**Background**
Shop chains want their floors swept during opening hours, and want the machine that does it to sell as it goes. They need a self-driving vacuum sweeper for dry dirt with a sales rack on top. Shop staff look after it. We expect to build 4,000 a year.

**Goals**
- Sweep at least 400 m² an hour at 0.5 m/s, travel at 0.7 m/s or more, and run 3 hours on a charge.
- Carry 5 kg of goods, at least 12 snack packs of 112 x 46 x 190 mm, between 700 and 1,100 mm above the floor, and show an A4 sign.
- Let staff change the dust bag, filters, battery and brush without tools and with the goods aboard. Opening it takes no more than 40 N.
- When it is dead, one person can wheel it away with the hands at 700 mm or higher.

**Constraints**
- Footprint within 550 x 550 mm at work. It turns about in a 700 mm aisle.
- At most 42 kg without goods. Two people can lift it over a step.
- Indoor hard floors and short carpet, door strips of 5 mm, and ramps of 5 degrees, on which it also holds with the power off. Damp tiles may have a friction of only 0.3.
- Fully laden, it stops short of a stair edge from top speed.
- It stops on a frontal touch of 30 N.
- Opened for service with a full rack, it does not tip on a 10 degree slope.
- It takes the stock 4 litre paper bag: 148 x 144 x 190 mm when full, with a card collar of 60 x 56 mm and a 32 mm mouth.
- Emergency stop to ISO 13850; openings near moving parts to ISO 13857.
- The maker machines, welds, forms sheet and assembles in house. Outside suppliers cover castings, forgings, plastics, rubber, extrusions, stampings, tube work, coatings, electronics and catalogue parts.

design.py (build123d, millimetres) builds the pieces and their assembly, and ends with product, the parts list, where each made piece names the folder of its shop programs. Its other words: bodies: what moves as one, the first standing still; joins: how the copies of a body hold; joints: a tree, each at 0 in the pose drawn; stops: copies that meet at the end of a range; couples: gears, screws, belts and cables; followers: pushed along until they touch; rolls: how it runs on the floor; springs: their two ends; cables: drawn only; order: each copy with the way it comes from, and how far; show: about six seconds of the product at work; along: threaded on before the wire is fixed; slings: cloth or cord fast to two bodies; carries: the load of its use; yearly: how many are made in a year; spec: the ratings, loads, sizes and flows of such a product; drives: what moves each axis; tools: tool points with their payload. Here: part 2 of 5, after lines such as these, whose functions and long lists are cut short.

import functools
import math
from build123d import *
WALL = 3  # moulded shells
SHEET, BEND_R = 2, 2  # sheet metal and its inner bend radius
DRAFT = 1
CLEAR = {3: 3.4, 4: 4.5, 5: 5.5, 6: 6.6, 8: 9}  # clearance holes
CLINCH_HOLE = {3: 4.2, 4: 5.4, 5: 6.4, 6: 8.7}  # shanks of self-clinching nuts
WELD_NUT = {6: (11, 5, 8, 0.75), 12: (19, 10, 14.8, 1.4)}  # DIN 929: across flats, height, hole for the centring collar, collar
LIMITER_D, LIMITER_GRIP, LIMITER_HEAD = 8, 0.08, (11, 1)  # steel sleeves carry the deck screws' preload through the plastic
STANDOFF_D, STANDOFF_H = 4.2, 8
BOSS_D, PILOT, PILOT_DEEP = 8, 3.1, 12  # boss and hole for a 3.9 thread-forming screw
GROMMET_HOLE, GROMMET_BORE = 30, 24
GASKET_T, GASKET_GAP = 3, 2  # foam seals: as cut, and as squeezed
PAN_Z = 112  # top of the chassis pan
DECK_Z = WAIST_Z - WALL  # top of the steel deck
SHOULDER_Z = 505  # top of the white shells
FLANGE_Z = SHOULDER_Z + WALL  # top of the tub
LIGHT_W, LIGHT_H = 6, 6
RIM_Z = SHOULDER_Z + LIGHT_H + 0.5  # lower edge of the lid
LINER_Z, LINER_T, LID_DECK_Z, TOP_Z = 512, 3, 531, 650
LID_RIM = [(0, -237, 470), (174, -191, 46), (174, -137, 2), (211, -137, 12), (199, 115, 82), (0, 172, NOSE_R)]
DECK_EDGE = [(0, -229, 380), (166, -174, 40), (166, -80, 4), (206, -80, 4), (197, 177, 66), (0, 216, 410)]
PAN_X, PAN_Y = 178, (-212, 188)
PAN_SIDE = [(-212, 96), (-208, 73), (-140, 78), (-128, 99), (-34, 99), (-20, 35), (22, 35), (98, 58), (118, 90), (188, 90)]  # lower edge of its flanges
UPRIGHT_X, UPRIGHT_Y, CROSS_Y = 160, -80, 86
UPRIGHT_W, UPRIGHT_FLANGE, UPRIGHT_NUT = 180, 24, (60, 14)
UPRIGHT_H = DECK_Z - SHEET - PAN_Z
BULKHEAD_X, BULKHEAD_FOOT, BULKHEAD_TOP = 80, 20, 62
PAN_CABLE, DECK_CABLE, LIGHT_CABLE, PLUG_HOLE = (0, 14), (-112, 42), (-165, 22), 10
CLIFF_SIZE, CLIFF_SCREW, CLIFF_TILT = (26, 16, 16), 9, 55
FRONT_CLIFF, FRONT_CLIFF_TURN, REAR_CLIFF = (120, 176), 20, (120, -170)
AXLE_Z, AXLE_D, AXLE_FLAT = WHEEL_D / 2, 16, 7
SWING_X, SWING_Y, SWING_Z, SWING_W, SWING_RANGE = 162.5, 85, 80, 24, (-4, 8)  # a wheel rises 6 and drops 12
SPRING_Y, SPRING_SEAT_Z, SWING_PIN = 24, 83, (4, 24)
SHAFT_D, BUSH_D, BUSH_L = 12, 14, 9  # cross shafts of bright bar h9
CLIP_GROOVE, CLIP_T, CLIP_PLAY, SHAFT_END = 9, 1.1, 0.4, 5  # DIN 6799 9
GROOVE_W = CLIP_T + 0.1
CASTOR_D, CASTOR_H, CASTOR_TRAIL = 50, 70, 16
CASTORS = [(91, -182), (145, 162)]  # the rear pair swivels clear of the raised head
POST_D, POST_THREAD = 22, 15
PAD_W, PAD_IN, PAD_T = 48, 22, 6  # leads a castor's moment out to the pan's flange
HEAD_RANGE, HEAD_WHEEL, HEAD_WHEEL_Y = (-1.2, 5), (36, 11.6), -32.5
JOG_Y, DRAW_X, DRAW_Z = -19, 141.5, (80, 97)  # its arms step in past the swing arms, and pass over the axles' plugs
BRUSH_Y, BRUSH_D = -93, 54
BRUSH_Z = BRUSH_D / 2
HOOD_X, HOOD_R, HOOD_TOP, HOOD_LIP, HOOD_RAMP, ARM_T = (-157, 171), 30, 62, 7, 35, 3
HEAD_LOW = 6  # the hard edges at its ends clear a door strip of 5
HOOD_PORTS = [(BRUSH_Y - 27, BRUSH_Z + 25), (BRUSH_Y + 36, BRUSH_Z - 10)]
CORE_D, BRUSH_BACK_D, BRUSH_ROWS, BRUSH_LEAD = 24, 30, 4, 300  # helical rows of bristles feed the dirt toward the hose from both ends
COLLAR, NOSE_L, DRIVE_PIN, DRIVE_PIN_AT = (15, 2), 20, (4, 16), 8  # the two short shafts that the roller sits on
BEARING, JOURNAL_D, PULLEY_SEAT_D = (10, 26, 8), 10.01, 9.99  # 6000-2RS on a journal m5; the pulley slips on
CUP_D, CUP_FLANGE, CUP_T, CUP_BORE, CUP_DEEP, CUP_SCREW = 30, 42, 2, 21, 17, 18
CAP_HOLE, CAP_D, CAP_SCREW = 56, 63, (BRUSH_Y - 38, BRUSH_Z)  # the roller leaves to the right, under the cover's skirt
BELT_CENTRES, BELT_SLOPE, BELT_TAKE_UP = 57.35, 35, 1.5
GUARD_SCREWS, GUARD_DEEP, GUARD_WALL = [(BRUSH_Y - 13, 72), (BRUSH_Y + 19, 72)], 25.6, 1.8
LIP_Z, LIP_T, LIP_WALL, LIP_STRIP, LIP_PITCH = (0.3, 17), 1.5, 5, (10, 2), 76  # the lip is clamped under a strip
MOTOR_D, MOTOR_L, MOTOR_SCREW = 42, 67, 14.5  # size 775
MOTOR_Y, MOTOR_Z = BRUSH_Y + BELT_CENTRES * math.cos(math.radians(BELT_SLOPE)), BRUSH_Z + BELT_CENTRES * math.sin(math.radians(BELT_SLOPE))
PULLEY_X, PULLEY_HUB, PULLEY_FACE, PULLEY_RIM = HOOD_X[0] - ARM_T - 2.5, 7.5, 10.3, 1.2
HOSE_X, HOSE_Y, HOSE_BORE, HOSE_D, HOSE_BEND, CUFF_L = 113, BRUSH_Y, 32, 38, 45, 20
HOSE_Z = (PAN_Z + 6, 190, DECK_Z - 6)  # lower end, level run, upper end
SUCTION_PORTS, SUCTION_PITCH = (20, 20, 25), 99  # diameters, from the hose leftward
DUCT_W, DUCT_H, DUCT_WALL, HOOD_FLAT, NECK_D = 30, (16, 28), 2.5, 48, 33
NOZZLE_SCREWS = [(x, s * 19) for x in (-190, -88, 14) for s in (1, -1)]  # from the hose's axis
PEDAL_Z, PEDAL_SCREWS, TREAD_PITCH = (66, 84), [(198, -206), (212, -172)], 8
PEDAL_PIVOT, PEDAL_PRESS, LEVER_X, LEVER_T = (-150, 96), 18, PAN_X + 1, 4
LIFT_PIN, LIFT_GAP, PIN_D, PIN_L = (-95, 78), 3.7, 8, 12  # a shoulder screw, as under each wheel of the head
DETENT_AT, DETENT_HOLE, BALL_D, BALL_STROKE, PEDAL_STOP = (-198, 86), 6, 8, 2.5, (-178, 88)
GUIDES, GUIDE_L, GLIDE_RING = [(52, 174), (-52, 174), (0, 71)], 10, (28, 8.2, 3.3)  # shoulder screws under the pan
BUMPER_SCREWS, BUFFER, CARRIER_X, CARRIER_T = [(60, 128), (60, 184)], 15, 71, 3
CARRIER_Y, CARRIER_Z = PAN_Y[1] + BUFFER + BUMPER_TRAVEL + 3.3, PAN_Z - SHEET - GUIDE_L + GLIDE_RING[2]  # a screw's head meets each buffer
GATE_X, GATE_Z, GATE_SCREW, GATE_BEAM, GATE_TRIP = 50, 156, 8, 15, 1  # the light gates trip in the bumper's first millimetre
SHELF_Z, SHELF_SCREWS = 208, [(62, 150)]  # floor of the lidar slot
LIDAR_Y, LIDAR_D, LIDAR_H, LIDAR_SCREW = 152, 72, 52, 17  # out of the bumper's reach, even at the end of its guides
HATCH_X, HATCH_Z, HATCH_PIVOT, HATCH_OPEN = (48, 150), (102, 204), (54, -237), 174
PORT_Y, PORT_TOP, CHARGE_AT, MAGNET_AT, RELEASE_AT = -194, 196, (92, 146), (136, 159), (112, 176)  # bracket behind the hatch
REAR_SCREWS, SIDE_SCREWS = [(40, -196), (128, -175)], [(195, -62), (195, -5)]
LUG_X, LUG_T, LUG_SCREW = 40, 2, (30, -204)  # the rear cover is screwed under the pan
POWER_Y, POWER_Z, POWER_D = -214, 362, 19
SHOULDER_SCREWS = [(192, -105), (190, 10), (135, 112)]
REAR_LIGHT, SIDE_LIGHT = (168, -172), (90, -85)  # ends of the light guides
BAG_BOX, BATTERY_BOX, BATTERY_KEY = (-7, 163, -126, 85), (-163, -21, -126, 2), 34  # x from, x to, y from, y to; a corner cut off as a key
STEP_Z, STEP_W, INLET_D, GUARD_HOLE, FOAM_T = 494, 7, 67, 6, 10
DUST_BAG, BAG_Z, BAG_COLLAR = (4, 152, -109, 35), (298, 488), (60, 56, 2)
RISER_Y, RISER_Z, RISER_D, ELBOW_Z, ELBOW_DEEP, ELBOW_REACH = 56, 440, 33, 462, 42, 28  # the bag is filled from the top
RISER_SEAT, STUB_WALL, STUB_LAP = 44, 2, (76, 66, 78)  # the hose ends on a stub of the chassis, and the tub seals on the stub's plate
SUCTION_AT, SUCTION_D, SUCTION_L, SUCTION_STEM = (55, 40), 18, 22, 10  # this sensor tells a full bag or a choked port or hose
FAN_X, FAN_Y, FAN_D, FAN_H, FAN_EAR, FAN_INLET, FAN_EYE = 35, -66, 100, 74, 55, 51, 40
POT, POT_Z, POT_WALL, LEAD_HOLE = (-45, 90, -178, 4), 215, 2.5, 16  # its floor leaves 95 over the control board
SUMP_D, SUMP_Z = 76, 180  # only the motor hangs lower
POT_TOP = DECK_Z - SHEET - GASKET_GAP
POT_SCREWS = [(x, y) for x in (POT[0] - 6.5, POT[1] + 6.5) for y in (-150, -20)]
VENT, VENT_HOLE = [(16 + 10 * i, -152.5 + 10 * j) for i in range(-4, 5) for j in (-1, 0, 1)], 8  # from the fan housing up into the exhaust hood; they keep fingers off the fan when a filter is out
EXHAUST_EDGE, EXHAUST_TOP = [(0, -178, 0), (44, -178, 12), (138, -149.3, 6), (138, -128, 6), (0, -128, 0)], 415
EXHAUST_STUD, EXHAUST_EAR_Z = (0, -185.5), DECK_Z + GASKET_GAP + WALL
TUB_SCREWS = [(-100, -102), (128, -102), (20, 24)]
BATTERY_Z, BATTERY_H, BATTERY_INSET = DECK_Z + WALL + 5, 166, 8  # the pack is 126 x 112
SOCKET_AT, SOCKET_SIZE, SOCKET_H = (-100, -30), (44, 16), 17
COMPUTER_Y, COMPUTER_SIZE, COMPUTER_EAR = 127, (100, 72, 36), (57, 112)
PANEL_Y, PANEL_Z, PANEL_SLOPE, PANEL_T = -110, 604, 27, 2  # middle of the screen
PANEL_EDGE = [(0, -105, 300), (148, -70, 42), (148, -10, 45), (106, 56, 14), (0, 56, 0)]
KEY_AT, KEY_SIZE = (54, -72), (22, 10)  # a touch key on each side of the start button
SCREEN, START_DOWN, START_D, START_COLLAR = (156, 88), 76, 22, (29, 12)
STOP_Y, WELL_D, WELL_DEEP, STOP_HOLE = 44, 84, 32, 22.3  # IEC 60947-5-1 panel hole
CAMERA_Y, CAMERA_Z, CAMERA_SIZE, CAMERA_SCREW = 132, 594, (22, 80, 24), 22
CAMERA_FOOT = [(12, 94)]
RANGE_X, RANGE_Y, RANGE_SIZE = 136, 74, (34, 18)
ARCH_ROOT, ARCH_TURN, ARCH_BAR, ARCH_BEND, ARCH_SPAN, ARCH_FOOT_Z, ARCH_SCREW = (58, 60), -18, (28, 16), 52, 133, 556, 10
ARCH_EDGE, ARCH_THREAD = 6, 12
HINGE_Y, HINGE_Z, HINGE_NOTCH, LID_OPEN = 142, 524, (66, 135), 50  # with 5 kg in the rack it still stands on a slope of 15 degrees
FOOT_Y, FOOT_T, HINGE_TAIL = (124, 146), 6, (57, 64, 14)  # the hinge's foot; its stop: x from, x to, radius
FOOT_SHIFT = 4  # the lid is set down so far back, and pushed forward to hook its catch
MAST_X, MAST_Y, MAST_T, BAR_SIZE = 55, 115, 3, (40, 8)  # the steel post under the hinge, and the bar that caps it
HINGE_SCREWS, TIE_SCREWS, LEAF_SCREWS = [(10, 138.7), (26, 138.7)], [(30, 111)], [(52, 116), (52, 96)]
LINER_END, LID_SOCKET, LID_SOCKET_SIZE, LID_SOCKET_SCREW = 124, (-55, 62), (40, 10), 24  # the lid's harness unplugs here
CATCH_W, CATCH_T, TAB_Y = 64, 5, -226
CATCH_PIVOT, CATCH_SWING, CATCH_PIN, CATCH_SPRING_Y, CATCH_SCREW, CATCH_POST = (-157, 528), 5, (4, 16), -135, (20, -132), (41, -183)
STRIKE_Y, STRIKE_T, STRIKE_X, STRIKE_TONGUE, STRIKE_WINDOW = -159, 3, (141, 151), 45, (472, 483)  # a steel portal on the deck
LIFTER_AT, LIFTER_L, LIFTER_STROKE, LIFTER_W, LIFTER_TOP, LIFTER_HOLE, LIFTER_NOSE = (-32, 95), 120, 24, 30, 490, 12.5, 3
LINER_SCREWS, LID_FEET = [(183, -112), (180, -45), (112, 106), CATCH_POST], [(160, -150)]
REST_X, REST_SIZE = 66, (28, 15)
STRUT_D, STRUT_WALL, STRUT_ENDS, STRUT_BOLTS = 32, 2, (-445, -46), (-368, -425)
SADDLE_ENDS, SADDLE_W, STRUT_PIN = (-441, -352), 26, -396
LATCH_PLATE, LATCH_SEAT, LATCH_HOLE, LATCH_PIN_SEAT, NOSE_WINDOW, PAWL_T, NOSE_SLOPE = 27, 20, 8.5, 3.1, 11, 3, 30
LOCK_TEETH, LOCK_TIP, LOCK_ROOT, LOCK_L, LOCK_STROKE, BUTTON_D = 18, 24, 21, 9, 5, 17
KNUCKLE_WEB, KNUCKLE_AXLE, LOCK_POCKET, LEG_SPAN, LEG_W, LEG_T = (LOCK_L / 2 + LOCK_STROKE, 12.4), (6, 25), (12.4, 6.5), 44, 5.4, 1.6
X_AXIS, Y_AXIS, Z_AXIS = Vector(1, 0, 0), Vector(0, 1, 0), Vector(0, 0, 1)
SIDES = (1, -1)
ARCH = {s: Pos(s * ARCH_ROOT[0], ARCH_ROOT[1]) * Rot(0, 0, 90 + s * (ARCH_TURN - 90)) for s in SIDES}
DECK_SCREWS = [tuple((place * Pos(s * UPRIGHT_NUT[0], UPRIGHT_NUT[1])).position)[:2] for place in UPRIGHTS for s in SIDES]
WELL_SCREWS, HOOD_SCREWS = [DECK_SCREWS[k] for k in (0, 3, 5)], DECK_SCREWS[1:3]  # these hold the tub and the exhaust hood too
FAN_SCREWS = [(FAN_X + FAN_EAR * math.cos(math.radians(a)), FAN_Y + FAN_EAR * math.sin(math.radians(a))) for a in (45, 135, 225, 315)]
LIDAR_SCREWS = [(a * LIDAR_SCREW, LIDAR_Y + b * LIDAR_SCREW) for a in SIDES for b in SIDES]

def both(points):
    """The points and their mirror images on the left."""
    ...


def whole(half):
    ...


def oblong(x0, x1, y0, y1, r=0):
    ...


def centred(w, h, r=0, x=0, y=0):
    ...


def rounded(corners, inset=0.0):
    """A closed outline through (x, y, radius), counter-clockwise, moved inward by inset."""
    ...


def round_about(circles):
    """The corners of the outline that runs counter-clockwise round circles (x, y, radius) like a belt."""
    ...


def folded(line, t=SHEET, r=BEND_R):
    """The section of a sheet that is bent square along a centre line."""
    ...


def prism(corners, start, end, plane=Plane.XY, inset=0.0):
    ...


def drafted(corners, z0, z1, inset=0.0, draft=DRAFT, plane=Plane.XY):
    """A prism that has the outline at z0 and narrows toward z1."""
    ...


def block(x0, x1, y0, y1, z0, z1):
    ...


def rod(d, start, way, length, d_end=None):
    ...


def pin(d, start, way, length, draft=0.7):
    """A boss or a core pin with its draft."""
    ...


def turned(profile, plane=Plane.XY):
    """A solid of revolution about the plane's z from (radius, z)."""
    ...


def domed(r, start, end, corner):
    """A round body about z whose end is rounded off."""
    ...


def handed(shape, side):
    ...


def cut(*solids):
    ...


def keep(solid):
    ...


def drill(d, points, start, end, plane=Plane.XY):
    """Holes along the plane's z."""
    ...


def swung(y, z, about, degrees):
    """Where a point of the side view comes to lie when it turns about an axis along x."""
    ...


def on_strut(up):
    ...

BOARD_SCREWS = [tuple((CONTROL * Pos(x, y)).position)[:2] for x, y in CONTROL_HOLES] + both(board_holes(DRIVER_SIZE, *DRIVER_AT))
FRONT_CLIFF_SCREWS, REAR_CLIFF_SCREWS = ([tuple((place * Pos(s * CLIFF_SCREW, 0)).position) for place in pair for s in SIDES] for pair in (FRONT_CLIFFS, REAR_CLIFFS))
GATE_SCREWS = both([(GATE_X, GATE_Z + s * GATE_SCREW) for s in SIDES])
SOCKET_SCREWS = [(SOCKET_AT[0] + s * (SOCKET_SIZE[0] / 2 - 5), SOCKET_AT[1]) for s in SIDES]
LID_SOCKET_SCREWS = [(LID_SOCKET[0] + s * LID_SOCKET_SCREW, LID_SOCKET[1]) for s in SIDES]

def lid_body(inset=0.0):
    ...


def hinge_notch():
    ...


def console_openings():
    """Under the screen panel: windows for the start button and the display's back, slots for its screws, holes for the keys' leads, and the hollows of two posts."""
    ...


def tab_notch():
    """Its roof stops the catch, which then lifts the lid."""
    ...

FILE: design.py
def camera_slot():
    w, h, _ = CAMERA_SIZE
    return prism(centred(w + 0.6, h + 0.6, w / 2 + 0.3, 0, CAMERA_Z), -CAMERA_Y - 60, -CAMERA_Y + 8, Plane.XZ)


def arch_screws(side):
    return [(ARCH[side] * Pos(ARCH_SCREW, 0, TOP_Z - ARCH_BAR[1] - WALL)).position, (ARCH[side] * Pos(ARCH_SPAN, 0, ARCH_FOOT_Z - WALL)).position]


def make_lid():
    under = LID_DECK_Z - WALL
    with BuildPart() as lid:
        add(lid_body())
        cut(lid_body(WALL))
        for x, y in both([CATCH_POST]):  # two posts carry the liner beside the catch
            add(pin(11.2, (x, y, under), Z_AXIS, 42, -0.7) & lid_body(WALL / 2))
        cut(hinge_notch(), tab_notch(), camera_slot(), *console_openings())
        drill(STOP_HOLE, [(0, STOP_Y)], TOP_Z - WELL_DEEP - WALL, TOP_Z - WELL_DEEP)
        for side in SIDES:
            cut(prism(centred(*RANGE_SIZE, 2, side * RANGE_X, RANGE_Y), under, LID_DECK_Z, inset=-0.2))
            cut(*(rod(CLEAR[5], p, Z_AXIS, WALL) for p in arch_screws(side)))
        for x, y in both(LINER_SCREWS):
            add(pin(BOSS_D, (x, y, under), -Z_AXIS, under - LINER_Z - LINER_T))
            cut(pin(PILOT, (x, y, LINER_Z + LINER_T), Z_AXIS, PILOT_DEEP + 1))
    return lid.part


def make_screen_panel():
    with BuildPart() as panel:
        add(prism(whole(PANEL_EDGE), -PANEL_T, 0))
        with BuildSketch():
            Rectangle(SCREEN[0] + 0.6, SCREEN[1] + 0.6)
            with Locations((0, -START_DOWN)):
                Circle(START_D / 2 + 0.15)
            with Locations(*both([KEY_AT])):
                SlotOverall(KEY_SIZE[0] + 0.4, KEY_SIZE[1] + 0.4)
        extrude(amount=-PANEL_T, mode=Mode.SUBTRACT)
    return panel.part


def make_arch():
    w, h = ARCH_BAR
    z = TOP_Z - h / 2
    with BuildPart() as arch:
        with BuildLine(Plane.XZ):
            FilletPolyline((0, z), (ARCH_SPAN, z), (ARCH_SPAN, ARCH_FOOT_Z), radius=ARCH_BEND)
        with BuildSketch(Plane.YZ):
            with Locations((0, z)):
                RectangleRounded(w, h, ARCH_EDGE)
        sweep()
        drill(5, [(ARCH_SCREW, 0)], TOP_Z - h, TOP_Z - h + ARCH_THREAD)
        drill(5, [(ARCH_SPAN, 0)], ARCH_FOOT_Z, ARCH_FOOT_Z + ARCH_THREAD)
    return arch.part


def make_hoop_rest():
    w, depth = REST_SIZE
    with BuildPart() as rest:
        pad = oblong(-w / 2, w / 2, -2, depth - 2, 1)
        add([prism(pad, 0, 1), drafted(pad, 1, 2.5, draft=15)])
        add(drafted(oblong(-w / 2, w / 2, -2, -0.1), 0, -8, draft=2))
    return rest.part


def make_lid_liner():
    with BuildPart() as liner:
        add(prism(whole(LID_RIM), LINER_Z, LINER_Z + LINER_T, inset=10))
        cut(block(-200, 200, LINER_END, 200, 0, 600), prism(centred(60, 34, 8, LID_SOCKET[0], LID_SOCKET[1] + 2), LINER_Z, LINER_Z + LINER_T))
        cut(prism(oblong(-CATCH_W / 2 - 1, CATCH_W / 2 + 1, -250, STRIKE_Y, 1), LINER_Z, LINER_Z + LINER_T))
        drill(CLEAR[4], both(LINER_SCREWS + LEAF_SCREWS + CAMERA_FOOT + [CATCH_SCREW]), LINER_Z, LINER_Z + LINER_T)
    return liner.part


def make_camera_bracket():
    back, z = CAMERA_Y - CAMERA_SIZE[2] - SHEET / 2, LINER_Z + LINER_T + SHEET / 2
    with BuildPart() as bracket:
        add(prism(folded([(back - 23, z), (back, z), (back, CAMERA_Z + CAMERA_SCREW + 9)]), -20, 20, Plane.YZ))
        drill(CLINCH_HOLE[4], both(CAMERA_FOOT), LINER_Z, LINER_Z + 10)
        drill(CLEAR[3], [(0, CAMERA_Z + s * CAMERA_SCREW) for s in SIDES], -back - 2, -back + 2, Plane.XZ)
    return bracket.part


CATCH_STEM, CATCH_CHEEK, LINER_TOP = STRIKE_Y - 0.5, CATCH_W / 2 + 0.5, LINER_Z + LINER_T  # front face of the stem, inner face of the bracket


def catch_section():
    (y, z), front, back, tab = CATCH_PIVOT, CATCH_STEM, CATCH_STEM - CATCH_T, RIM_Z + CATCH_T
    (sill, lintel), tip, seat, half = STRIKE_WINDOW, STRIKE_Y + STRIKE_T, LINER_TOP + LOCK_SPRING[4], LOCK_SPRING[1] / 2 + 0.35
    hook = [(back, RIM_Z, 3), (back, sill + 1, 1), (tip - 5, sill + 1, 1), (tip, lintel - 1.3, 0.5), (tip, lintel - 0.3, 0), (front, lintel - 0.3, 0)]  # its lead-in slopes at 30 degrees
    arm = [(front, seat - 5, 2), (y + 5, seat - 2, 3), *((CATCH_SPRING_Y + u, seat + v, 0) for u, v in ((-half, -2), (-half, 0), (half, 0), (half, -2), (half + 2, -2), (half + 2, 2.5))), (y + 7, seat + 2.5, 2), (y + 4, z + 5, 3), (back, z + 5, 4)]
    lip = [(-207.5, tab, 0.5), (-207.5, tab + 4, 1), (-210, tab + 4, 1), (-210, tab, 0.5)]  # shuts the view into the notch
    with BuildSketch() as section:
        add(Face(rounded([(TAB_Y, RIM_Z, 1), *hook, *arm, (back, tab, 3), *lip, (TAB_Y, tab, 2)])))
    return section.sketch


def make_lid_catch():
    with BuildPart() as catch:
        extrude(Plane.YZ * catch_section(), CATCH_W / 2, both=True)
        for side in SIDES:
            drill(CATCH_PIN[0], [CATCH_PIVOT], side * CATCH_W / 2, side * (CATCH_W / 2 - CATCH_PIN[1]), Plane.YZ)
    return catch.part


def make_catch_bracket():
    """The catch's stem rests on its rear edge."""
    (y, z), x, base, end = CATCH_PIVOT, CATCH_CHEEK + SHEET / 2, LINER_TOP + SHEET / 2, CATCH_SCREW[1] + 12
    cheek = [(CATCH_STEM, LINER_TOP, 0), (end, LINER_TOP, 0), (end, z - 1, 3), (y + 5, z + 6, 5), (y - 6.5, z + 6, 5), (y - 6.5, z - 5, 2), (CATCH_STEM, z - 8, 0)]
    with BuildPart() as bracket:
        add(prism(folded([(-x, z + 7), (-x, base), (x, base), (x, z + 7)]), 100, 200, Plane.XZ))
        keep(prism(cheek, -CATCH_W, CATCH_W, Plane.YZ))
        drill(CATCH_PIN[0] + 0.2, [CATCH_PIVOT], -CATCH_W, CATCH_W, Plane.YZ)
        drill(CLINCH_HOLE[4], both([CATCH_SCREW]), LINER_TOP, LINER_TOP + SHEET)
        drill(LOCK_SPRING[1] + 0.5, [(0, CATCH_SPRING_Y)], LINER_TOP, LINER_TOP + SHEET)  # seats the spring
    return bracket.part


# ---------------------------------------------------------------- chassis
PAN_NUTS = [(SWING_X, SPRING_Y), LUG_SCREW]
SHOULDER_HOLE = 6.2  # the shoulder of an M6 shoulder screw seats round it


def axle_slot():
    """Its ends stop the axle."""
    pivot, play = (SWING_Y, SWING_Z), 0.4
    short = math.degrees(play / math.dist(pivot, (0, AXLE_Z)))
    up, down = SWING_RANGE[0] + short, SWING_RANGE[1] - short
    return prism(round_about([(*swung(0, AXLE_Z, pivot, a), AXLE_D / 2 + play) for a in (up, (up + down) / 2, down)]), -200, 200, Plane.YZ)


def make_chassis_pan():
    x, z, under = PAN_X - SHEET / 2, PAN_Z - SHEET / 2, PAN_Z - SHEET
    edge = [(y, z, 6 * (0 < k < len(PAN_SIDE) - 1)) for k, (y, z) in enumerate(PAN_SIDE)] + [(PAN_Y[1], 120, 0), (PAN_Y[0], 120, 0)]
    with BuildPart() as pan:
        add(prism(folded([(-x, 30), (-x, z), (x, z), (x, 30)]), -PAN_Y[1], -PAN_Y[0], Plane.XZ))
        keep(prism(edge, -200, 200, Plane.YZ))
        cut(axle_slot())
        drill(BUSH_D, [(SWING_Y, SWING_Z), PEDAL_PIVOT], -200, 200, Plane.YZ)
        drill(WELD_NUT[12][2], [DETENT_AT], 0, 200, Plane.YZ)
        drill(WELD_NUT[6][2], [PEDAL_STOP], 0, 200, Plane.YZ)
        drill(CLEAR[8], both(CASTORS), under, PAN_Z)
        drill(STANDOFF_D, BOARD_SCREWS, under, PAN_Z)
        drill(CLINCH_HOLE[4], both(PAN_NUTS + [COMPUTER_EAR]), under, PAN_Z)
        drill(SHOULDER_HOLE, GUIDES, under, PAN_Z)
        drill(CLEAR[3], REAR_CLIFF_SCREWS, under, PAN_Z)
        drill(PLUG_HOLE, both([REAR_CLIFF]), under, PAN_Z)
        drill(GROMMET_HOLE, [PAN_CABLE], under, PAN_Z)
        cut(prism(centred(HOSE_D + 7, HOSE_D + 16, 22, HOSE_X, HOSE_Y), under, PAN_Z))
    return pan.part


def castor_pad(castor, sensor=None):
    """Its origin is on the castor's axis, and x runs out to the flange."""
    with BuildPart() as pad:
        add(prism(oblong(-PAD_IN, PAN_X - SHEET - BEND_R - castor[0], -PAD_W / 2, PAD_W / 2, 3), -PAD_T / 2, PAD_T / 2))
        drill(CLEAR[8], [(0, 0)], -PAD_T, PAD_T)
        if sensor:
            x, y = sensor[0] - castor[0], sensor[1] - castor[1]
            drill(PLUG_HOLE, [(x, y)], -PAD_T, PAD_T)
            drill(CLEAR[3], [(x + s * CLIFF_SCREW, y) for s in SIDES], -PAD_T, PAD_T)
    return pad.part


def make_rear_castor_pad():
    return castor_pad(CASTORS[0], REAR_CLIFF)


def make_front_castor_pad():
    return castor_pad(CASTORS[1])


def on_upright(up):
    """Where a place on a strut meets an upright: along it and up from its foot."""
    return on_strut(up)[0] - UPRIGHT_Y, on_strut(up)[1] - PAN_Z


def make_upright():
    t, h = SHEET / 2, UPRIGHT_H
    with BuildPart() as upright:
        add(prism(folded([(UPRIGHT_FLANGE, t), (t, t), (t, h - t), (UPRIGHT_FLANGE, h - t)]), -UPRIGHT_W / 2, UPRIGHT_W / 2, Plane.YZ))
        drill(CLINCH_HOLE[5], both([UPRIGHT_NUT]), h - SHEET, h)
        drill(WELD_NUT[6][2], [(0, CROSS_Y - GUIDES[2][1])], 0, SHEET)  # the cross upright's takes the nut of the bumper's rear guide
        drill(CLINCH_HOLE[6], both([on_upright(up) for up in STRUT_BOLTS]), -SHEET, 0, Plane.XZ)
        drill(4.5, both([on_upright(STRUT_PIN)]), -SHEET, 0, Plane.XZ)
        for side in SIDES:  # windows for the harness
            cut(prism(centred(26, 136, 12, side * 64, h / 2), -SHEET, 0, Plane.XZ))
    return upright.part


def make_bulkhead():
    y, t, top = PAN_Y[1], SHEET / 2, SHELF_Z - WALL
    with BuildPart() as bulkhead:
        add(prism(folded([(y - BULKHEAD_FOOT, PAN_Z + t), (y - t, PAN_Z + t), (y - t, top - t), (y - BULKHEAD_TOP, top - t)]), -BULKHEAD_X, BULKHEAD_X, Plane.YZ))
        drill(CLINCH_HOLE[4], both(BUMPER_SCREWS[:1]), -y, -y + SHEET, Plane.XZ)
        drill(WELD_NUT[6][2], GUIDES[:2], PAN_Z, PAN_Z + SHEET)
        drill(CLINCH_HOLE[3], GATE_SCREWS, -y, -y + SHEET, Plane.XZ)
        drill(7, both([(GATE_X, GATE_Z)]), -y, -y + SHEET, Plane.XZ)
        drill(8, LIDAR_SCREWS, top - SHEET, top)
        drill(CLINCH_HOLE[4], both(SHELF_SCREWS), top - SHEET, top)
        drill(14, [(0, LIDAR_Y)], top - SHEET, top)
    return bulkhead.part


def make_port_bracket():
    (x, y), t, right = HATCH_PIVOT, SHEET / 2, HATCH_X[1] - 4
    plan = [(x - 4.5, y - 4.5, 4), (x + 4.5, y - 4.5, 4), (x + 4.5, y + 8, 2), (x + 24, PAN_Y[0], 5), (right, PAN_Y[0], 3), (right, PORT_Y + 5, 0), (x - 4.5, PORT_Y + 5, 0)]
    with BuildPart() as bracket:
        add(prism(folded([(y - 9, PAN_Z + t), (PORT_Y - t, PAN_Z + t), (PORT_Y - t, PORT_TOP - t), (y - 9, PORT_TOP - t)]), 0, 200, Plane.YZ))
        keep(prism(plan, PAN_Z, PORT_TOP))
        drill(3.2, [HATCH_PIVOT], PAN_Z, PORT_TOP)
        drill(16.2, [CHARGE_AT], -PORT_Y, -PORT_Y + SHEET, Plane.XZ)  # GX16 socket
        drill(POWER_D + 0.2, [RELEASE_AT], -PORT_Y, -PORT_Y + SHEET, Plane.XZ)
    return bracket.part


def stub_edge():
    x, rear, front = STUB_LAP
    return round_about([(HOSE_X, RISER_Y, RISER_SEAT / 2), (x, front, 4), (x, rear, 4)])


def make_stub_plate():
    """It laps onto the cross upright, and lies flush in a window of the deck."""
    with BuildPart() as plate:
        add(prism(stub_edge(), DECK_Z - SHEET, DECK_Z))
        drill(HOSE_BORE + 0.2, [(HOSE_X, RISER_Y)], DECK_Z - SHEET, DECK_Z)
    return plate.part


STUB_L = DECK_Z - HOSE_Z[2] + CUFF_L


def make_hose_stub():
    with BuildPart() as stub:
        add(tube(HOSE_BORE, STUB_WALL, -STUB_L, 0))
        chamfer(stub.edges().group_by(Axis.Z)[0].sort_by(SortBy.RADIUS)[-1], 1)
    return stub.part


DECK_NUTS = both(REAR_SCREWS + SIDE_SCREWS) + TUB_SCREWS


def make_deck():
    under = DECK_Z - SHEET
    with BuildPart() as deck:
        add(prism(whole(DECK_EDGE), under, DECK_Z))
        cut(prism(centred(SOCKET_SIZE[0] - 22, SOCKET_SIZE[1] - 4, 4, *SOCKET_AT), under, DECK_Z))
        drill(CLEAR[5], DECK_SCREWS, under, DECK_Z)
        drill(CLINCH_HOLE[4], DECK_NUTS, under, DECK_Z)
        drill(4, FAN_SCREWS + POT_SCREWS + [EXHAUST_STUD], under, DECK_Z)  # for clinch studs
        drill(CLEAR[3], SOCKET_SCREWS + FRONT_CLIFF_SCREWS, under, DECK_Z)
        drill(PLUG_HOLE, both([FRONT_CLIFF]), under, DECK_Z)
        drill(FAN_INLET, [(FAN_X, FAN_Y)], under, DECK_Z)
        drill(VENT_HOLE, VENT, under, DECK_Z)
        cut(prism(stub_edge(), under, DECK_Z, inset=-1))
        drill(SUCTION_D + 4, [SUCTION_AT], under, DECK_Z)
        drill(GROMMET_HOLE, [DECK_CABLE], under, DECK_Z)
    return deck.part


def make_hinge_post():
    x, y = MAST_X - MAST_T / 2, MAST_Y + MAST_T / 2
    with BuildPart() as post:
        add(prism(folded([(-x, FOOT_Y[1]), (-x, y), (x, y), (x, FOOT_Y[1])], MAST_T, MAST_T), DECK_Z, SHOULDER_Z - BAR_SIZE[1]))
    return post.part


def make_hinge_bar():
    """It caps the post. The hinge's foot is screwed straight on it, and the tub stays it."""
    with BuildPart() as bar:
        add(block(-MAST_X, MAST_X, FOOT_Y[1] - BAR_SIZE[0], FOOT_Y[1], SHOULDER_Z - BAR_SIZE[1], SHOULDER_Z))
        drill(4, both(HINGE_SCREWS + TIE_SCREWS), SHOULDER_Z - BAR_SIZE[1], SHOULDER_Z)
    return bar.part


def make_lid_strike():
    """It bridges the exhaust hood and leads the pull of the lid's catch down to the deck."""
    (inner, outer), (sill, lintel), top = STRIKE_X, STRIKE_WINDOW, SHOULDER_Z - WALL
    half = [(0, sill - 8, 0), (STRIKE_TONGUE, sill - 8, 20), (inner, lintel, 8), (inner, DECK_Z, 0), (outer, DECK_Z, 0), (outer, top, 8), (STRIKE_TONGUE, top, 1), (STRIKE_TONGUE, FLANGE_Z, 2), (0, FLANGE_Z, 0)]
    with BuildPart() as strike:
        add(prism(whole(half), -STRIKE_Y - STRIKE_T, -STRIKE_Y, Plane.XZ))
        cut(prism(oblong(-CATCH_W / 2 - 2, CATCH_W / 2 + 2, sill, lintel, 1), -STRIKE_Y - STRIKE_T, -STRIKE_Y, Plane.XZ))
    return strike.part


LIFTER_SPRING, LIFTER_WASHER = (2.5, 21, 10, 72, 40), (24, 13, 2.5)  # wire, outside, active coils, free and fitted length: 200 N under the shut lid
LIFTER_CLIPS = (LIFTER_TOP - LIFTER_STROKE - CLIP_T, LIFTER_TOP + MAST_T + 1)  # their undersides; they end the rod's travel
LIFTER_SEAT = LIFTER_CLIPS[0] - LIFTER_WASHER[2] - LIFTER_SPRING[4]
LIFTER_GROOVES = [z + CLIP_T - GROOVE_W / 2 - LINER_Z for z in LIFTER_CLIPS]  # in the rod, whose origin is on its top


def make_lifter_bracket():
    (x, y), t = LIFTER_AT, MAST_T / 2
    with BuildPart() as bracket:
        add(prism(folded([(y - 12, LIFTER_SEAT - t), (MAST_Y - t, LIFTER_SEAT - t), (MAST_Y - t, LIFTER_TOP + t), (y - 12, LIFTER_TOP + t)], MAST_T, MAST_T), x - LIFTER_W / 2, x + LIFTER_W / 2, Plane.YZ))
        drill(LIFTER_HOLE, [LIFTER_AT], LIFTER_SEAT - MAST_T, LIFTER_TOP + MAST_T)
    return bracket.part


def make_lifter_rod():
    with BuildPart() as lifter:
        add(domed((SHAFT_D / 2, SHAFT_D / 2), -LIFTER_L, 0, LIFTER_NOSE))
        chamfer(lifter.edges().group_by(Axis.Z)[0], 0.8)
        cut(*(ring(SHAFT_D + 1, CLIP_GROOVE, z - GROOVE_W / 2, z + GROOVE_W / 2) for z in LIFTER_GROOVES))
    return lifter.part


# ---------------------------------------------------------------- running gear
ARM_AXLE = (-SWING_Y, AXLE_Z - SWING_Z)  # in the swing arm, whose origin is on its pivot
ARM_SEAT = (SPRING_Y - SWING_Y, SPRING_SEAT_Z - SWING_Z)
ARM_SCREWS, ARM_BORE = (-5, 5), SHAFT_D + 0.05  # the plated shaft slips through


def swing_arm_casting():
    half, outline = SWING_W / 2, round_about([(0, 0, 12), (*ARM_AXLE, 14)])
    with BuildPart() as arm:
        for side in SIDES:
            add(drafted(outline, 0, side * half, plane=Plane.YZ))
            bosses = [rod(d, (side * 2, *p), side * X_AXIS, half, d - 1) for d, p in ((23, (0, 0)), (27, ARM_AXLE))]
            cut(drafted(outline, side * 2, side * half, 4.5, -2, Plane.YZ) - block(-20, 20, 0, 20, -40, 40) - block(-20, 20, -120, -SWING_Y, -40, 40) - bosses)
            cut(*(rod(d, (0, *p), side * X_AXIS, half, d + 0.5) for d, p in ((SHAFT_D - 1.5, (0, 0)), (AXLE_D - 1.5, ARM_AXLE))))  # cored for the drill
        add(rod(22, (0, ARM_SEAT[0], ARM_SEAT[1] - 3), Z_AXIS, 3))
        cut(rod(22, (0, *ARM_SEAT), Z_AXIS, 10))
        add(block(-1.8, 1.8, ARM_AXLE[0] - 14.3, ARM_AXLE[0] - 12, ARM_AXLE[1] - 3, ARM_AXLE[1] + 3))  # land for the gate
        add(rod(15, (0, *ARM_SEAT), Z_AXIS, 2.5, 13))  # centres the spring
    return arm.part


def make_swing_arm():
    with BuildPart() as arm:
        add(swing_arm_casting())
        drill(ARM_BORE, [(0, 0)], -20, 20, Plane.YZ)
        drill(SWING_PIN[0], [(0, 0)], -20, 20)
        drill(AXLE_D, [ARM_AXLE], -20, 20, Plane.YZ)
        drill(5, [(x, ARM_AXLE[0]) for x in ARM_SCREWS], ARM_AXLE[1] - 20, ARM_AXLE[1])
    return arm.part


SWING_CLIPS = [s * (DRAW_X - ARM_T / 2 + BUSH_L - 1 + CLIP_PLAY + GROOVE_W / 2) for s in SIDES]  # the head lies between them
PEDAL_CLIPS = [-LEVER_X - CLIP_PLAY - GROOVE_W / 2]
SWING_ENDS = (-PAN_X - BUSH_L + 1, PAN_X + BUSH_L - 1)
PEDAL_ENDS = (round(PEDAL_CLIPS[0] - SHAFT_END), LEVER_X + LEVER_T + 4)  # the lever is welded on


def cross_shaft(ends, clips):
    start, end = ends
    with BuildPart() as shaft:
        add(rod(SHAFT_D, (0, 0, start), Z_AXIS, end - start))
        chamfer(shaft.edges().filter_by(GeomType.CIRCLE), 0.8)
        with BuildSketch(*(Plane.XY.offset(z) for z in clips)):
            Circle(SHAFT_D)
            Circle(CLIP_GROOVE / 2, mode=Mode.SUBTRACT)
        extrude(amount=GROOVE_W / 2, both=True, mode=Mode.SUBTRACT)
    return shaft.part


def make_swing_shaft():
    with BuildPart() as shaft:
        add(cross_shaft(SWING_ENDS, SWING_CLIPS))
        drill(SWING_PIN[0], [(0, s * SWING_X) for s in SIDES], -SHAFT_D, SHAFT_D, Plane.YZ)
    return shaft.part


def make_pedal_shaft():
    return cross_shaft(PEDAL_ENDS, PEDAL_CLIPS)

POST_L = PAN_Z - SHEET - PAD_T - CASTOR_H


def make_castor_post():
    with BuildPart() as post:
        Cylinder(POST_D / 2, POST_L, align=(Align.CENTER, Align.CENTER, Align.MIN))
        chamfer(post.edges().filter_by(GeomType.CIRCLE), 0.5)
        Hole(4)  # M8 from each end
    return post.part


# Coil springs: wire, outside diameter, active coils, free length, fitted length
WHEEL_SPRING = (2.2, 21, 6, 46, PAN_Z - SHEET - SPRING_SEAT_Z)  # 107 N on each tyre, 70 N when it has dropped
BUMPER_SPRING = (1.2, 19, 4, 36, CARRIER_Y - PAN_Y[1])
LOCK_SPRING = (0.9, 11.5, 3, 15.5, LOCK_STROKE + LOCK_POCKET[1])
LATCH_COIL = (0.5, 5.5, 4, 10, LATCH_PLATE - LATCH_SEAT)


def coil(wire, outer, coils, free, fitted):
    """Drawn as the room that the fitted spring takes"""
    with BuildPart() as spring:
        with BuildSketch():
            Circle(outer / 2)
            Circle(outer / 2 - wire, mode=Mode.SUBTRACT)
        extrude(amount=fitted)
    return spring.part


def make_wheel_spring():
    return coil(*WHEEL_SPRING)


def make_bumper_spring():
    return coil(*BUMPER_SPRING)


def make_lock_spring():
    return coil(*LOCK_SPRING)


def make_latch_spring():
    return coil(*LATCH_COIL)


def make_lifter_spring():
    return coil(*LIFTER_SPRING)


# ---------------------------------------------------------------- brush head
PORT_DEEP = 16
CUP_SCREWS = [(BRUSH_Y + s * CUP_SCREW, BRUSH_Z) for s in SIDES]
MOTOR_SCREWS = [swung(MOTOR_Y, MOTOR_Z + s * MOTOR_SCREW, (MOTOR_Y, MOTOR_Z), BELT_SLOPE) for s in SIDES]
JOURNALS = (HOOD_X[0] - ARM_T + CUP_DEEP, HOOD_X[1])  # inner faces of the roller's bearings
LIP_Y, LIP_SCREWS = BRUSH_Y - HOOD_R - LIP_WALL, [(sum(HOOD_X) / 2 + k * LIP_PITCH, HOOD_LIP + LIP_STRIP[0] / 2) for k in range(-2, 3)]
CORE_X = (JOURNALS[0] + COLLAR[1] + 1, JOURNALS[1] - COLLAR[1])  # the cap locates the roller, and the driven end has room
BRUSH_JOURNAL = JOURNALS[0] - PULLEY_X + 20.5
HEAD_WHEEL_AT = (HEAD_WHEEL_Y, HEAD_WHEEL[0] / 2)


def hood_section():
    with BuildSketch() as section:
        with Locations((BRUSH_Y, BRUSH_Z)):
            Circle(HOOD_R + 3)
            Rectangle(2 * HOOD_R + 6, 40, align=(Align.CENTER, Align.MAX))
        with Locations((HOSE_Y, HOOD_TOP)):
            Rectangle(HOOD_FLAT, 14, align=(Align.CENTER, Align.MAX))  # flat for the nozzle
        with Locations((LIP_Y, HOOD_LIP)):
            Rectangle(LIP_WALL, LIP_STRIP[0] + 1, align=Align.MIN)  # takes the threads of the lip's screws
        with Locations(*HOOD_PORTS):
            Circle(5.5)
        Polygon((BRUSH_Y + HOOD_R, HOOD_LIP), (HOOD_PORTS[1][0] + 3, HOOD_LIP), (HOOD_PORTS[1][0] + 3, HOOD_PORTS[1][1]), (BRUSH_Y + HOOD_R, HOOD_PORTS[1][1]), align=None)
        with Locations((BRUSH_Y, BRUSH_Z)):
            Circle(HOOD_R, mode=Mode.SUBTRACT)
            Rectangle(2 * HOOD_R, 40, align=(Align.CENTER, Align.MAX), mode=Mode.SUBTRACT)
        with Locations((BRUSH_Y, HOOD_LIP)):
            Rectangle(100, 40, align=(Align.CENTER, Align.MAX), mode=Mode.SUBTRACT)
        with Locations((BRUSH_Y + HOOD_R + 1, HOOD_LIP)):
            Polygon((0, 0), (14, 0), (14, 14 * math.tan(math.radians(HOOD_RAMP))), align=None, mode=Mode.SUBTRACT)  # it rides over a threshold
    return section.sketch


def make_brush_hood():
    with BuildPart() as hood:
        extrude(Plane.YZ.offset(HOOD_X[0]) * hood_section(), HOOD_X[1] - HOOD_X[0], dir=X_AXIS)
        drill(5, HOOD_PORTS, HOOD_X[0], HOOD_X[0] + PORT_DEEP, Plane.YZ)
        drill(5, HOOD_PORTS, HOOD_X[1] - PORT_DEEP, HOOD_X[1], Plane.YZ)
        for k, d in enumerate(SUCTION_PORTS):
            drill(d, [(HOSE_X - k * SUCTION_PITCH, HOSE_Y)], BRUSH_Z, HOOD_TOP)
        drill(4, [(HOSE_X + x, HOSE_Y + y) for x, y in NOZZLE_SCREWS], BRUSH_Z, HOOD_TOP)
        drill(3, LIP_SCREWS, -LIP_Y - LIP_WALL, -LIP_Y, Plane.XZ)
    return hood.part


def head_arm(side):
    """The plate at one end of the hood, and the arm that draws it. A land on top meets the pan when the head is right up."""
    x, (low, high), front = (HOOD_X[1] + ARM_T / 2 if side > 0 else HOOD_X[0] - ARM_T / 2), DRAW_Z, JOG_Y - 5
    land = [(*swung(y, PAN_Z - SHEET, (SWING_Y, SWING_Z), HEAD_RANGE[1]), 3) for y in (-34, -50)]
    outline = [(BRUSH_Y - 46, HEAD_LOW, 6), (front - 14, HEAD_LOW, 10), (front, 12, 4), (front, 62, 6), (front - 3, low, 2.5), (14, low, 20), (SWING_Y + 13, SWING_Z - 16, 12), (SWING_Y + 13, SWING_Z + 13, 12),
               (14, high, 20), (front - 4, high, 3), *land, (BRUSH_Y - 15, 88, 10), (BRUSH_Y - 46, 45, 10)]
    with BuildPart() as arm:
        add(prism(folded([(x, -150), (x, JOG_Y), (side * DRAW_X, JOG_Y), (side * DRAW_X, 110)], ARM_T, ARM_T), 0, PAN_Z))
        keep(prism(outline, -200, 200, Plane.YZ))
        drill(BUSH_D, [(SWING_Y, SWING_Z)], -200, 200, Plane.YZ)
        drill(CLEAR[5], HOOD_PORTS, -200, 200, Plane.YZ)
        drill(SHOULDER_HOLE, [HEAD_WHEEL_AT], -200, 200, Plane.YZ)
    return arm.part


def make_motor_arm():
    x0, x1 = HOOD_X[0] - ARM_T, HOOD_X[0]
    dy, dz, _ = Vector(BELT_TAKE_UP, 0).rotate(Axis.Z, BELT_SLOPE)
    with BuildPart() as arm:
        add(head_arm(-1))
        drill(CUP_D + 0.2, [(BRUSH_Y, BRUSH_Z)], x0, x1, Plane.YZ)
        drill(3, CUP_SCREWS + GUARD_SCREWS, x0, x1, Plane.YZ)
        for d, y, z in [(18, MOTOR_Y, MOTOR_Z)] + [(CLEAR[4], *p) for p in MOTOR_SCREWS]:  # slots to tension the belt
            cut(prism(round_about([(y + s * dy, z + s * dz, d / 2) for s in SIDES]), x0, x1, Plane.YZ))
    return arm.part


def make_lift_arm():
    x0, x1 = HOOD_X[1], HOOD_X[1] + ARM_T
    with BuildPart() as arm:
        add(head_arm(1))
        drill(CAP_HOLE, [(BRUSH_Y, BRUSH_Z)], x0, x1, Plane.YZ)
        drill(4, [CAP_SCREW], x0, x1, Plane.YZ)
        drill(SHOULDER_HOLE, [LIFT_PIN], x0, x1, Plane.YZ)
    return arm.part


def guard_body(inset=0.0):
    face = HOOD_X[0] - ARM_T
    return drafted(round_about([(BRUSH_Y, BRUSH_Z, 24.5), (MOTOR_Y, MOTOR_Z, 14)]), face + inset, face - GUARD_DEEP + inset, inset, plane=Plane.YZ)


def guard_reach():
    """It covers the belt as far as the drive wheel, which hides the rest."""
    face, (y, z) = HOOD_X[0] - ARM_T, swung(BRUSH_Y + 34, BRUSH_Z, (BRUSH_Y, BRUSH_Z), BELT_SLOPE)
    slope = math.tan(math.radians(BELT_SLOPE))
    return drafted([(-150, HEAD_LOW, 0), (y + (z - HEAD_LOW) * slope, HEAD_LOW, 0), (y + (z - 90) * slope, 90, 0), (-150, 90, 0)], face, face - GUARD_DEEP, plane=Plane.YZ)


def guard_mouth():
    """Open under the pulley, to stay clear of the floor."""
    face = HOOD_X[0] - ARM_T
    return drafted(centred(22, 20, 0, BRUSH_Y, 0), face + 1, face - GUARD_DEEP + GUARD_WALL, plane=Plane.YZ)


def make_belt_guard():
    face = HOOD_X[0] - ARM_T
    with BuildPart() as guard:
        add(guard_body() & guard_reach())
        add(drafted(round_about([(BRUSH_Y, BRUSH_Z + 4, 20), *((*p, 5) for p in GUARD_SCREWS[::-1])]), face, face - 2, draft=2, plane=Plane.YZ))
        cut(guard_body(GUARD_WALL), guard_mouth())
        drill(CLEAR[3], GUARD_SCREWS, face - 2, face, Plane.YZ)
    return guard.part


def make_floor_lip():
    """Closes the hood behind the brush, so that the air comes in from the front."""
    with BuildPart() as lip:
        add(prism(oblong(*HOOD_X, *LIP_Z, 2), -LIP_Y, -LIP_Y + LIP_T, Plane.XZ))
        drill(CLEAR[3], LIP_SCREWS, -LIP_Y, -LIP_Y + LIP_T, Plane.XZ)
    return lip.part


def make_lip_strip():
    (high, thick), face = LIP_STRIP, LIP_Y - LIP_T
    with BuildPart() as strip:
        add(block(*HOOD_X, face - thick, face, HOOD_LIP, HOOD_LIP + high))
        drill(CLEAR[3], LIP_SCREWS, -face, -face + thick, Plane.XZ)
    return strip.part


def make_pedal_lever():
    """Its nose lies under the head's lift pin, clear of it while the head floats."""
    (y, z), t, x1, tread = PEDAL_PIVOT, LEVER_T / 2, LEVER_X + LEVER_T, PEDAL_Z[0]
    root, nose, tip, heel, toe = tread + LEVER_T, LIFT_PIN[1] - PIN_D / 2 - LIFT_GAP, LIFT_PIN[0] + 9, -208, -160
    outline = [(heel, root, 0), (toe, root, 0), (toe, root + 2, 1), (toe + 6, root + 2, 3), (y + 6, 61, 8), (tip, 61, 4), (tip, nose, 3), (tip - 30, nose, 10), (y + 11, z + 13, 12), (heel, z + 13, 6)]
    plate = [(x1 + LEVER_T, -231, 4), (204, -212, 10), (223, -186, 20), (225, toe, 6), (x1 + LEVER_T, toe, 0)]
    with BuildPart() as lever:
        add(prism(outline, LEVER_X, x1, Plane.YZ))
        add(prism(folded([(LEVER_X + t, root + 1), (LEVER_X + t, tread - t), (x1 + LEVER_T + 1, tread - t)], LEVER_T, LEVER_T), -toe, -heel, Plane.XZ))
        add(prism(plate, tread - LEVER_T, tread))
        drill(SHAFT_D + 0.1, [PEDAL_PIVOT], LEVER_X, x1, Plane.YZ)
        drill(DETENT_HOLE, [DETENT_AT, swung(*DETENT_AT, PEDAL_PIVOT, -PEDAL_PRESS)], LEVER_X, x1, Plane.YZ)
        short = math.degrees(0.5 / math.dist(PEDAL_STOP, PEDAL_PIVOT))
        cut(prism(round_about([(*swung(*PEDAL_STOP, PEDAL_PIVOT, -a), 5.5) for a in (short, PEDAL_PRESS - short)]), LEVER_X, x1, Plane.YZ))  # a screw's head in this slot ends its travel
        drill(CLEAR[4], PEDAL_SCREWS, tread - LEVER_T, tread)
    return lever.part


def make_bearing_cup():
    with BuildPart() as cup:
        with BuildSketch():
            Circle(CUP_FLANGE / 2)
        extrude(amount=-CUP_T)
        with BuildSketch():
            Circle(CUP_D / 2)
        extrude(amount=CUP_DEEP)
        drill(BEARING[1] - 0.02, [(0, 0)], CUP_DEEP - 2 * BEARING[2], CUP_DEEP)  # N7 seat of two 6000 bearings
        drill(CUP_BORE, [(0, 0)], -CUP_T, CUP_DEEP)
        drill(CLEAR[3], both([(CUP_SCREW, 0)]), -CUP_T, 0)
        chamfer(cup.edges().group_by(Axis.Z)[-1], 0.4)
    return cup.part


def roller_shaft(journal):
    """The journal lies below z = 0; above it come the collar, and the nose that enters the roller."""
    r, (collar, thick), nose = JOURNAL_D / 2, COLLAR, SHAFT_D / 2
    with BuildPart() as shaft:
        add(turned([(0, -journal), (r - 0.5, -journal), (r, 0.5 - journal), (r, 0), (collar / 2, 0), (collar / 2, thick), (nose, thick), (nose, thick + NOSE_L - 1.5), (nose - 1.5, thick + NOSE_L), (0, thick + NOSE_L)]))
    return shaft.part


def make_brush_shaft():
    """It stays in the head with its pulley. Its cross pin drives the roller."""
    with BuildPart() as shaft:
        add(roller_shaft(BRUSH_JOURNAL))
        cut(tube(SHAFT_D, (SHAFT_D - PULLEY_SEAT_D) / 2, -BRUSH_JOURNAL, -2 * BEARING[2]))
        drill(DRIVE_PIN[0], [(0, DRIVE_PIN_AT)], -10, 10, Plane.YZ)
    return shaft.part


def make_roller_stub():
    return roller_shaft(BEARING[2])


def cap_edge():
    """Runs round the spigot and the thumb screw; cap_zone cuts it flat below, to stay clear of the floor."""
    return round_about([(0, 0, CAP_D / 2), (CAP_SCREW[0] - BRUSH_Y, 0, 8)])


def cap_zone():
    return drafted(oblong(-60, 60, HOOD_LIP - 1 - BRUSH_Z, 60), 0, 12) + drafted(oblong(-60, 60, HOOD_LIP - 1 - BRUSH_Z, 60), 0, -ARM_T)


def make_roller_cap():
    """One thumb screw frees it, and it draws the roller out. z = 0 lies on the lift arm."""
    spigot, seat, floor = CAP_HOLE / 2 - 0.2, BEARING[1] / 2 - 0.04, BEARING[2] - ARM_T
    with BuildPart() as cap:
        add(drafted(cap_edge(), 0, WALL, draft=2))
        add(turned([(spigot - 2, 0), (spigot - 1.9, -ARM_T), (spigot - 0.6, -ARM_T), (spigot, 0.6 - ARM_T), (spigot, 0)]))
        add(turned([(0, -ARM_T), (seat + 2.4, -ARM_T), (seat + 2.5, 0), (seat + 2.5, WALL), (seat + 2.3, floor + 2.5), (seat + 1.3, floor + 3.5), (0, floor + 3.5)]))
        keep(cap_zone())
        cut(turned([(0, -ARM_T), (seat + 0.5, -ARM_T), (seat, 0.5 - ARM_T), (seat, floor), (CUP_BORE / 2, floor), (CUP_BORE / 2, floor + 1), (0, floor + 1)]))
        drill(CLEAR[4], [(CAP_SCREW[0] - BRUSH_Y, 0)], 0, WALL)
    return cap.part


def core_section():
    with BuildSketch() as section:
        Circle(CORE_D / 2)
        Circle(SHAFT_D / 2 + 0.1, mode=Mode.SUBTRACT)
        RectangleRounded(DRIVE_PIN[1] + 0.8, DRIVE_PIN[0] + 0.4, 0.5, mode=Mode.SUBTRACT)  # two keyways for the drive pin
    return section.sketch


def make_roller_core():
    half = (CORE_X[1] - CORE_X[0]) / 2
    with BuildPart() as core:
        extrude(core_section(), half, both=True)
    return core.part


DUCT_END, NECK_TOP = -(len(SUCTION_PORTS) - 1) * SUCTION_PITCH - DUCT_W / 2, HOSE_Z[0] + CUFF_L - HOOD_TOP


def nozzle_body(inset=0.0):
    """The channel over the hood's ports, and the neck that takes the hose above the pan. Its origin is under the neck."""
    roof = prism([(DUCT_END, 0, 0), (0, 0, 0), (0, DUCT_H[1] - inset, 0), (DUCT_END, DUCT_H[0] - inset, 0)], -DUCT_W, DUCT_W, Plane.XZ)
    channel = drafted(oblong(DUCT_END, DUCT_W, -DUCT_W / 2, DUCT_W / 2, DUCT_W / 2 - 1), 0, DUCT_H[1], inset) & roof
    return channel + pin(NECK_D - 2 * inset, (0, 0, 0), Z_AXIS, NECK_TOP, 0.5)


def make_nozzle():
    with BuildPart() as nozzle:
        add([nozzle_body(), drafted(oblong(DUCT_END - 6, NECK_D / 2 + 5.5, -HOOD_FLAT / 2, HOOD_FLAT / 2, 6), 0, WALL, draft=2)])
        chamfer(nozzle.edges().group_by(Axis.Z)[-1], 1)
        cut(nozzle_body(DUCT_WALL))
        drill(CLEAR[4], NOZZLE_SCREWS, 0, WALL)
    return nozzle.part


# ---------------------------------------------------------------- air path
def battery_edge():
    x0, x1, y0, y1 = BATTERY_BOX
    return [(x0, y0, 14), (x1 - BATTERY_KEY, y0, 14), (x1, y0 + BATTERY_KEY, 14), (x1, y1, 14), (x0, y1, 14)]


def cover_edge():
    x0, x1, y0, y1 = BAG_BOX
    return oblong(x0 - STEP_W, x1 + STEP_W, y0 - STEP_W, y1 + STEP_W, 16 + STEP_W)


@functools.cache
def tub_body(inset=0.0):
    with BuildPart() as body:
        add([drafted(edge, FLANGE_Z + inset, DECK_Z + inset, inset) for edge in (oblong(*BAG_BOX, 16), battery_edge())])
        add(drafted(cover_edge(), FLANGE_Z + inset, STEP_Z - WALL + inset, inset))
    return body.part


def tub_bore():
    return pin(HOSE_BORE - 2 * STUB_WALL, (HOSE_X, RISER_Y, DECK_Z), Z_AXIS, RISER_Z - DECK_Z, 0.5)


def seal_rooms(grow=0.0):
    """The seals under the tub lie in these: one over the fan, one under the riser."""
    return [pin(d + 2 * grow, (*at, DECK_Z), Z_AXIS, GASKET_GAP + 1.5 * grow, 5) for d, at in ((INLET_D, (FAN_X, FAN_Y)), (RISER_SEAT, (HOSE_X, RISER_Y)))]


def tub_lips():
    """Between the light guides the flange runs out to the lid's rim, and closes the gap under it."""
    rim, top = whole(LID_RIM), SHOULDER_Z + LIGHT_H
    side = drafted(rim, SHOULDER_Z, top) & drafted(oblong(160, 230, REAR_LIGHT[1] + 0.3, SIDE_LIGHT[1] - 0.3), SHOULDER_Z, top)
    front = prism(rim, SHOULDER_Z, FLANGE_Z) & block(HINGE_NOTCH[0], SIDE_LIGHT[0] - 0.3, FOOT_Y[0], 200, 0, 600)
    return [handed(lip, s) for lip in (side - drafted(rim, FLANGE_Z, top, 2.5, -DRAFT) - drafted(rim, SHOULDER_Z, FLANGE_Z, LIGHT_W + 1), front) for s in SIDES]


RISER_WEB = (1.8, ELBOW_Z - ELBOW_DEEP + 8)  # braces the riser and clocks the elbow: thickness at its top, z
FOAM_Z = DECK_Z + GASKET_GAP + WALL


def make_tub():
    floor, (x0, x1, y0, y1) = DECK_Z + WALL, BATTERY_BOX
    with BuildPart() as flange:
        add(prism(whole(LID_RIM), SHOULDER_Z, FLANGE_Z, inset=LIGHT_W))
        cut(block(-200, 200, HINGE_Y + 0.5, 200, 0, 600), block(-HINGE_NOTCH[0], HINGE_NOTCH[0], FOOT_Y[0] - FOOT_SHIFT - 1, 200, 0, 600))
        add(tub_lips())
        cut(block(-STRIKE_TONGUE - 0.3, STRIKE_TONGUE + 0.3, STRIKE_Y - 0.3, STRIKE_Y + STRIKE_T + 0.3, 0, 600))  # stays the top of the strike
        cut(prism(oblong(-CATCH_W / 2 - 1.5, CATCH_W / 2 + 1.5, STRIKE_Y - 17, STRIKE_Y), SHOULDER_Z, FLANGE_Z))
        drill(20, [LIFTER_AT], SHOULDER_Z, FLANGE_Z)
    with BuildPart() as tub:
        add([tub_body(), flange.part])
        cut(tub_body(WALL))
        add(pin(RISER_D, (HOSE_X, RISER_Y, floor), Z_AXIS, RISER_Z - floor, 0.5))
        add(drafted(centred(RISER_WEB[0], 40, 0, HOSE_X, RISER_Y + 30), RISER_WEB[1], floor, draft=-0.5) & tub_body(WALL / 2))
        for x in (x0 + 28, x1 - 28):  # the battery stands on two ribs, clear of the screw heads
            add(drafted(centred(2.4, 70, 0, x, (y0 + y1) / 2), floor, BATTERY_Z))
        add(seal_rooms(2))
        cut(*seal_rooms(), tub_bore())
        for k in range(4):  # ribs keep the bag off the floor, and four of them centre the foam
            add(Pos(FAN_X, FAN_Y) * Rot(0, 0, 45 + 90 * k) * drafted(oblong(INLET_D / 2 - 0.5, 46, -1.2, 1.2), floor, BAG_Z[0], draft=0.7))
        add([drafted(centred(2.4, 110, 0, x, -35), floor, BAG_Z[0], draft=0.7) for x in (85, 115)])
        rings = [Vector(7.4 * n, 0).rotate(Axis.Z, 60 * k / n) for n in (1, 2, 3) for k in range(6 * n)]
        drill(GUARD_HOLE, [(FAN_X + p.X, FAN_Y + p.Y) for p in [Vector(), *rings]], DECK_Z, FOAM_Z)  # too small for a finger, ISO 13857
        drill(CLEAR[4], TUB_SCREWS, DECK_Z, floor)
        drill(LIMITER_D, WELL_SCREWS, DECK_Z, floor)
        drill(SUCTION_STEM + 0.2, [SUCTION_AT], DECK_Z, floor)
        cut(prism(centred(*SOCKET_SIZE, 3, *SOCKET_AT), DECK_Z, floor, inset=-0.5), prism(centred(*LID_SOCKET_SIZE, 1, *LID_SOCKET), SHOULDER_Z, FLANGE_Z, inset=-0.3))
        drill(CLEAR[4], both(SHOULDER_SCREWS + TIE_SCREWS), SHOULDER_Z, FLANGE_Z)
        drill(CLEAR[3], LID_SOCKET_SCREWS, SHOULDER_Z, FLANGE_Z)
        drill(PLUG_HOLE, [LIGHT_CABLE], SHOULDER_Z, FLANGE_Z)
    return tub.part


def elbow_socket():
    """Fits the riser's taper with room for cement. The elbow's origin is where its two axes meet."""
    r = [RISER_D / 2 + 0.05 - (ELBOW_Z + z - DECK_Z - WALL) * math.tan(math.radians(0.5)) for z in (-ELBOW_DEEP, 15)]
    slot = drafted(centred(RISER_WEB[0] + 0.2, 12, 0, 0, 16), RISER_WEB[1] - ELBOW_Z, -ELBOW_DEEP, draft=-1)
    return domed(r, -ELBOW_DEEP, 15, 13) + slot


def elbow_bore():
    return pin(HOSE_BORE - 5, (0, -ELBOW_REACH, 0), Y_AXIS, ELBOW_REACH)


def make_inlet_elbow():
    r = HOSE_BORE / 2
    with BuildPart() as elbow:
        add(domed((18, 18), -ELBOW_DEEP, 18, 15))
        add(turned([(0, 0), (r, 0), (r, ELBOW_REACH - 2), (r - 1, ELBOW_REACH), (0, ELBOW_REACH)], Plane.XZ))  # the bag's collar is pushed on here
        cut(elbow_socket(), elbow_bore())
    return elbow.part


def make_motor_filter():
    """Open-cell foam, which catches what a burst bag lets out."""
    with BuildPart() as foam:
        Cylinder(INLET_D / 2 - 0.5, FOAM_T, align=(Align.CENTER, Align.CENTER, Align.MIN))
    return foam.part


def gasket(edge, outer, inner):
    """A ring of foam as it is cut, between two insets of an outline."""
    with BuildPart() as ring:
        add(prism(edge, 0, GASKET_T, inset=outer))
        cut(prism(edge, 0, GASKET_T, inset=inner))
    return ring.part


def make_cover_gasket():
    return gasket(cover_edge(), WALL + 0.8, WALL + STEP_W)


def make_housing_gasket():
    return gasket(oblong(*POT, 24), -2.2, POT_WALL)


def make_hood_gasket():
    return gasket(whole(EXHAUST_EDGE), -2.2, POT_WALL)


def round_gasket(seat, bore):
    with BuildPart() as ring:
        with BuildSketch():
            Circle(seat / 2 - 0.5)
            Circle(bore / 2 + 0.5, mode=Mode.SUBTRACT)
        extrude(amount=GASKET_T)
    return ring.part


def make_fan_gasket():
    """One lies on the fan, one under the tub."""
    return round_gasket(INLET_D, FAN_INLET)


def make_riser_gasket():
    return round_gasket(RISER_SEAT, HOSE_BORE - 2 * STUB_WALL)


def make_bag_cover():
    z, x, y = STEP_Z + GASKET_GAP, sum(BAG_BOX[:2]) / 2, sum(BAG_BOX[2:]) / 2
    with BuildPart() as cover:
        add(drafted(cover_edge(), z, z + WALL, WALL + 0.8, 2))
        add(drafted(centred(2.4, 180, 0, x, y), z + WALL, LINER_Z, draft=1))  # a grip, on which the shut lid presses
        add([drafted(centred(150, 2.4, 0, x, y + 45 * k), z + WALL, FLANGE_Z - 2, draft=1) for k in range(-2, 3)])
    return cover.part


def pot_body(inset=0.0):
    return drafted(oblong(*POT, 24), POT_TOP + inset, POT_Z + inset, inset) + pin(SUMP_D - 2 * inset, (FAN_X, FAN_Y, POT_Z + inset), -Z_AXIS, POT_Z - SUMP_Z, DRAFT)
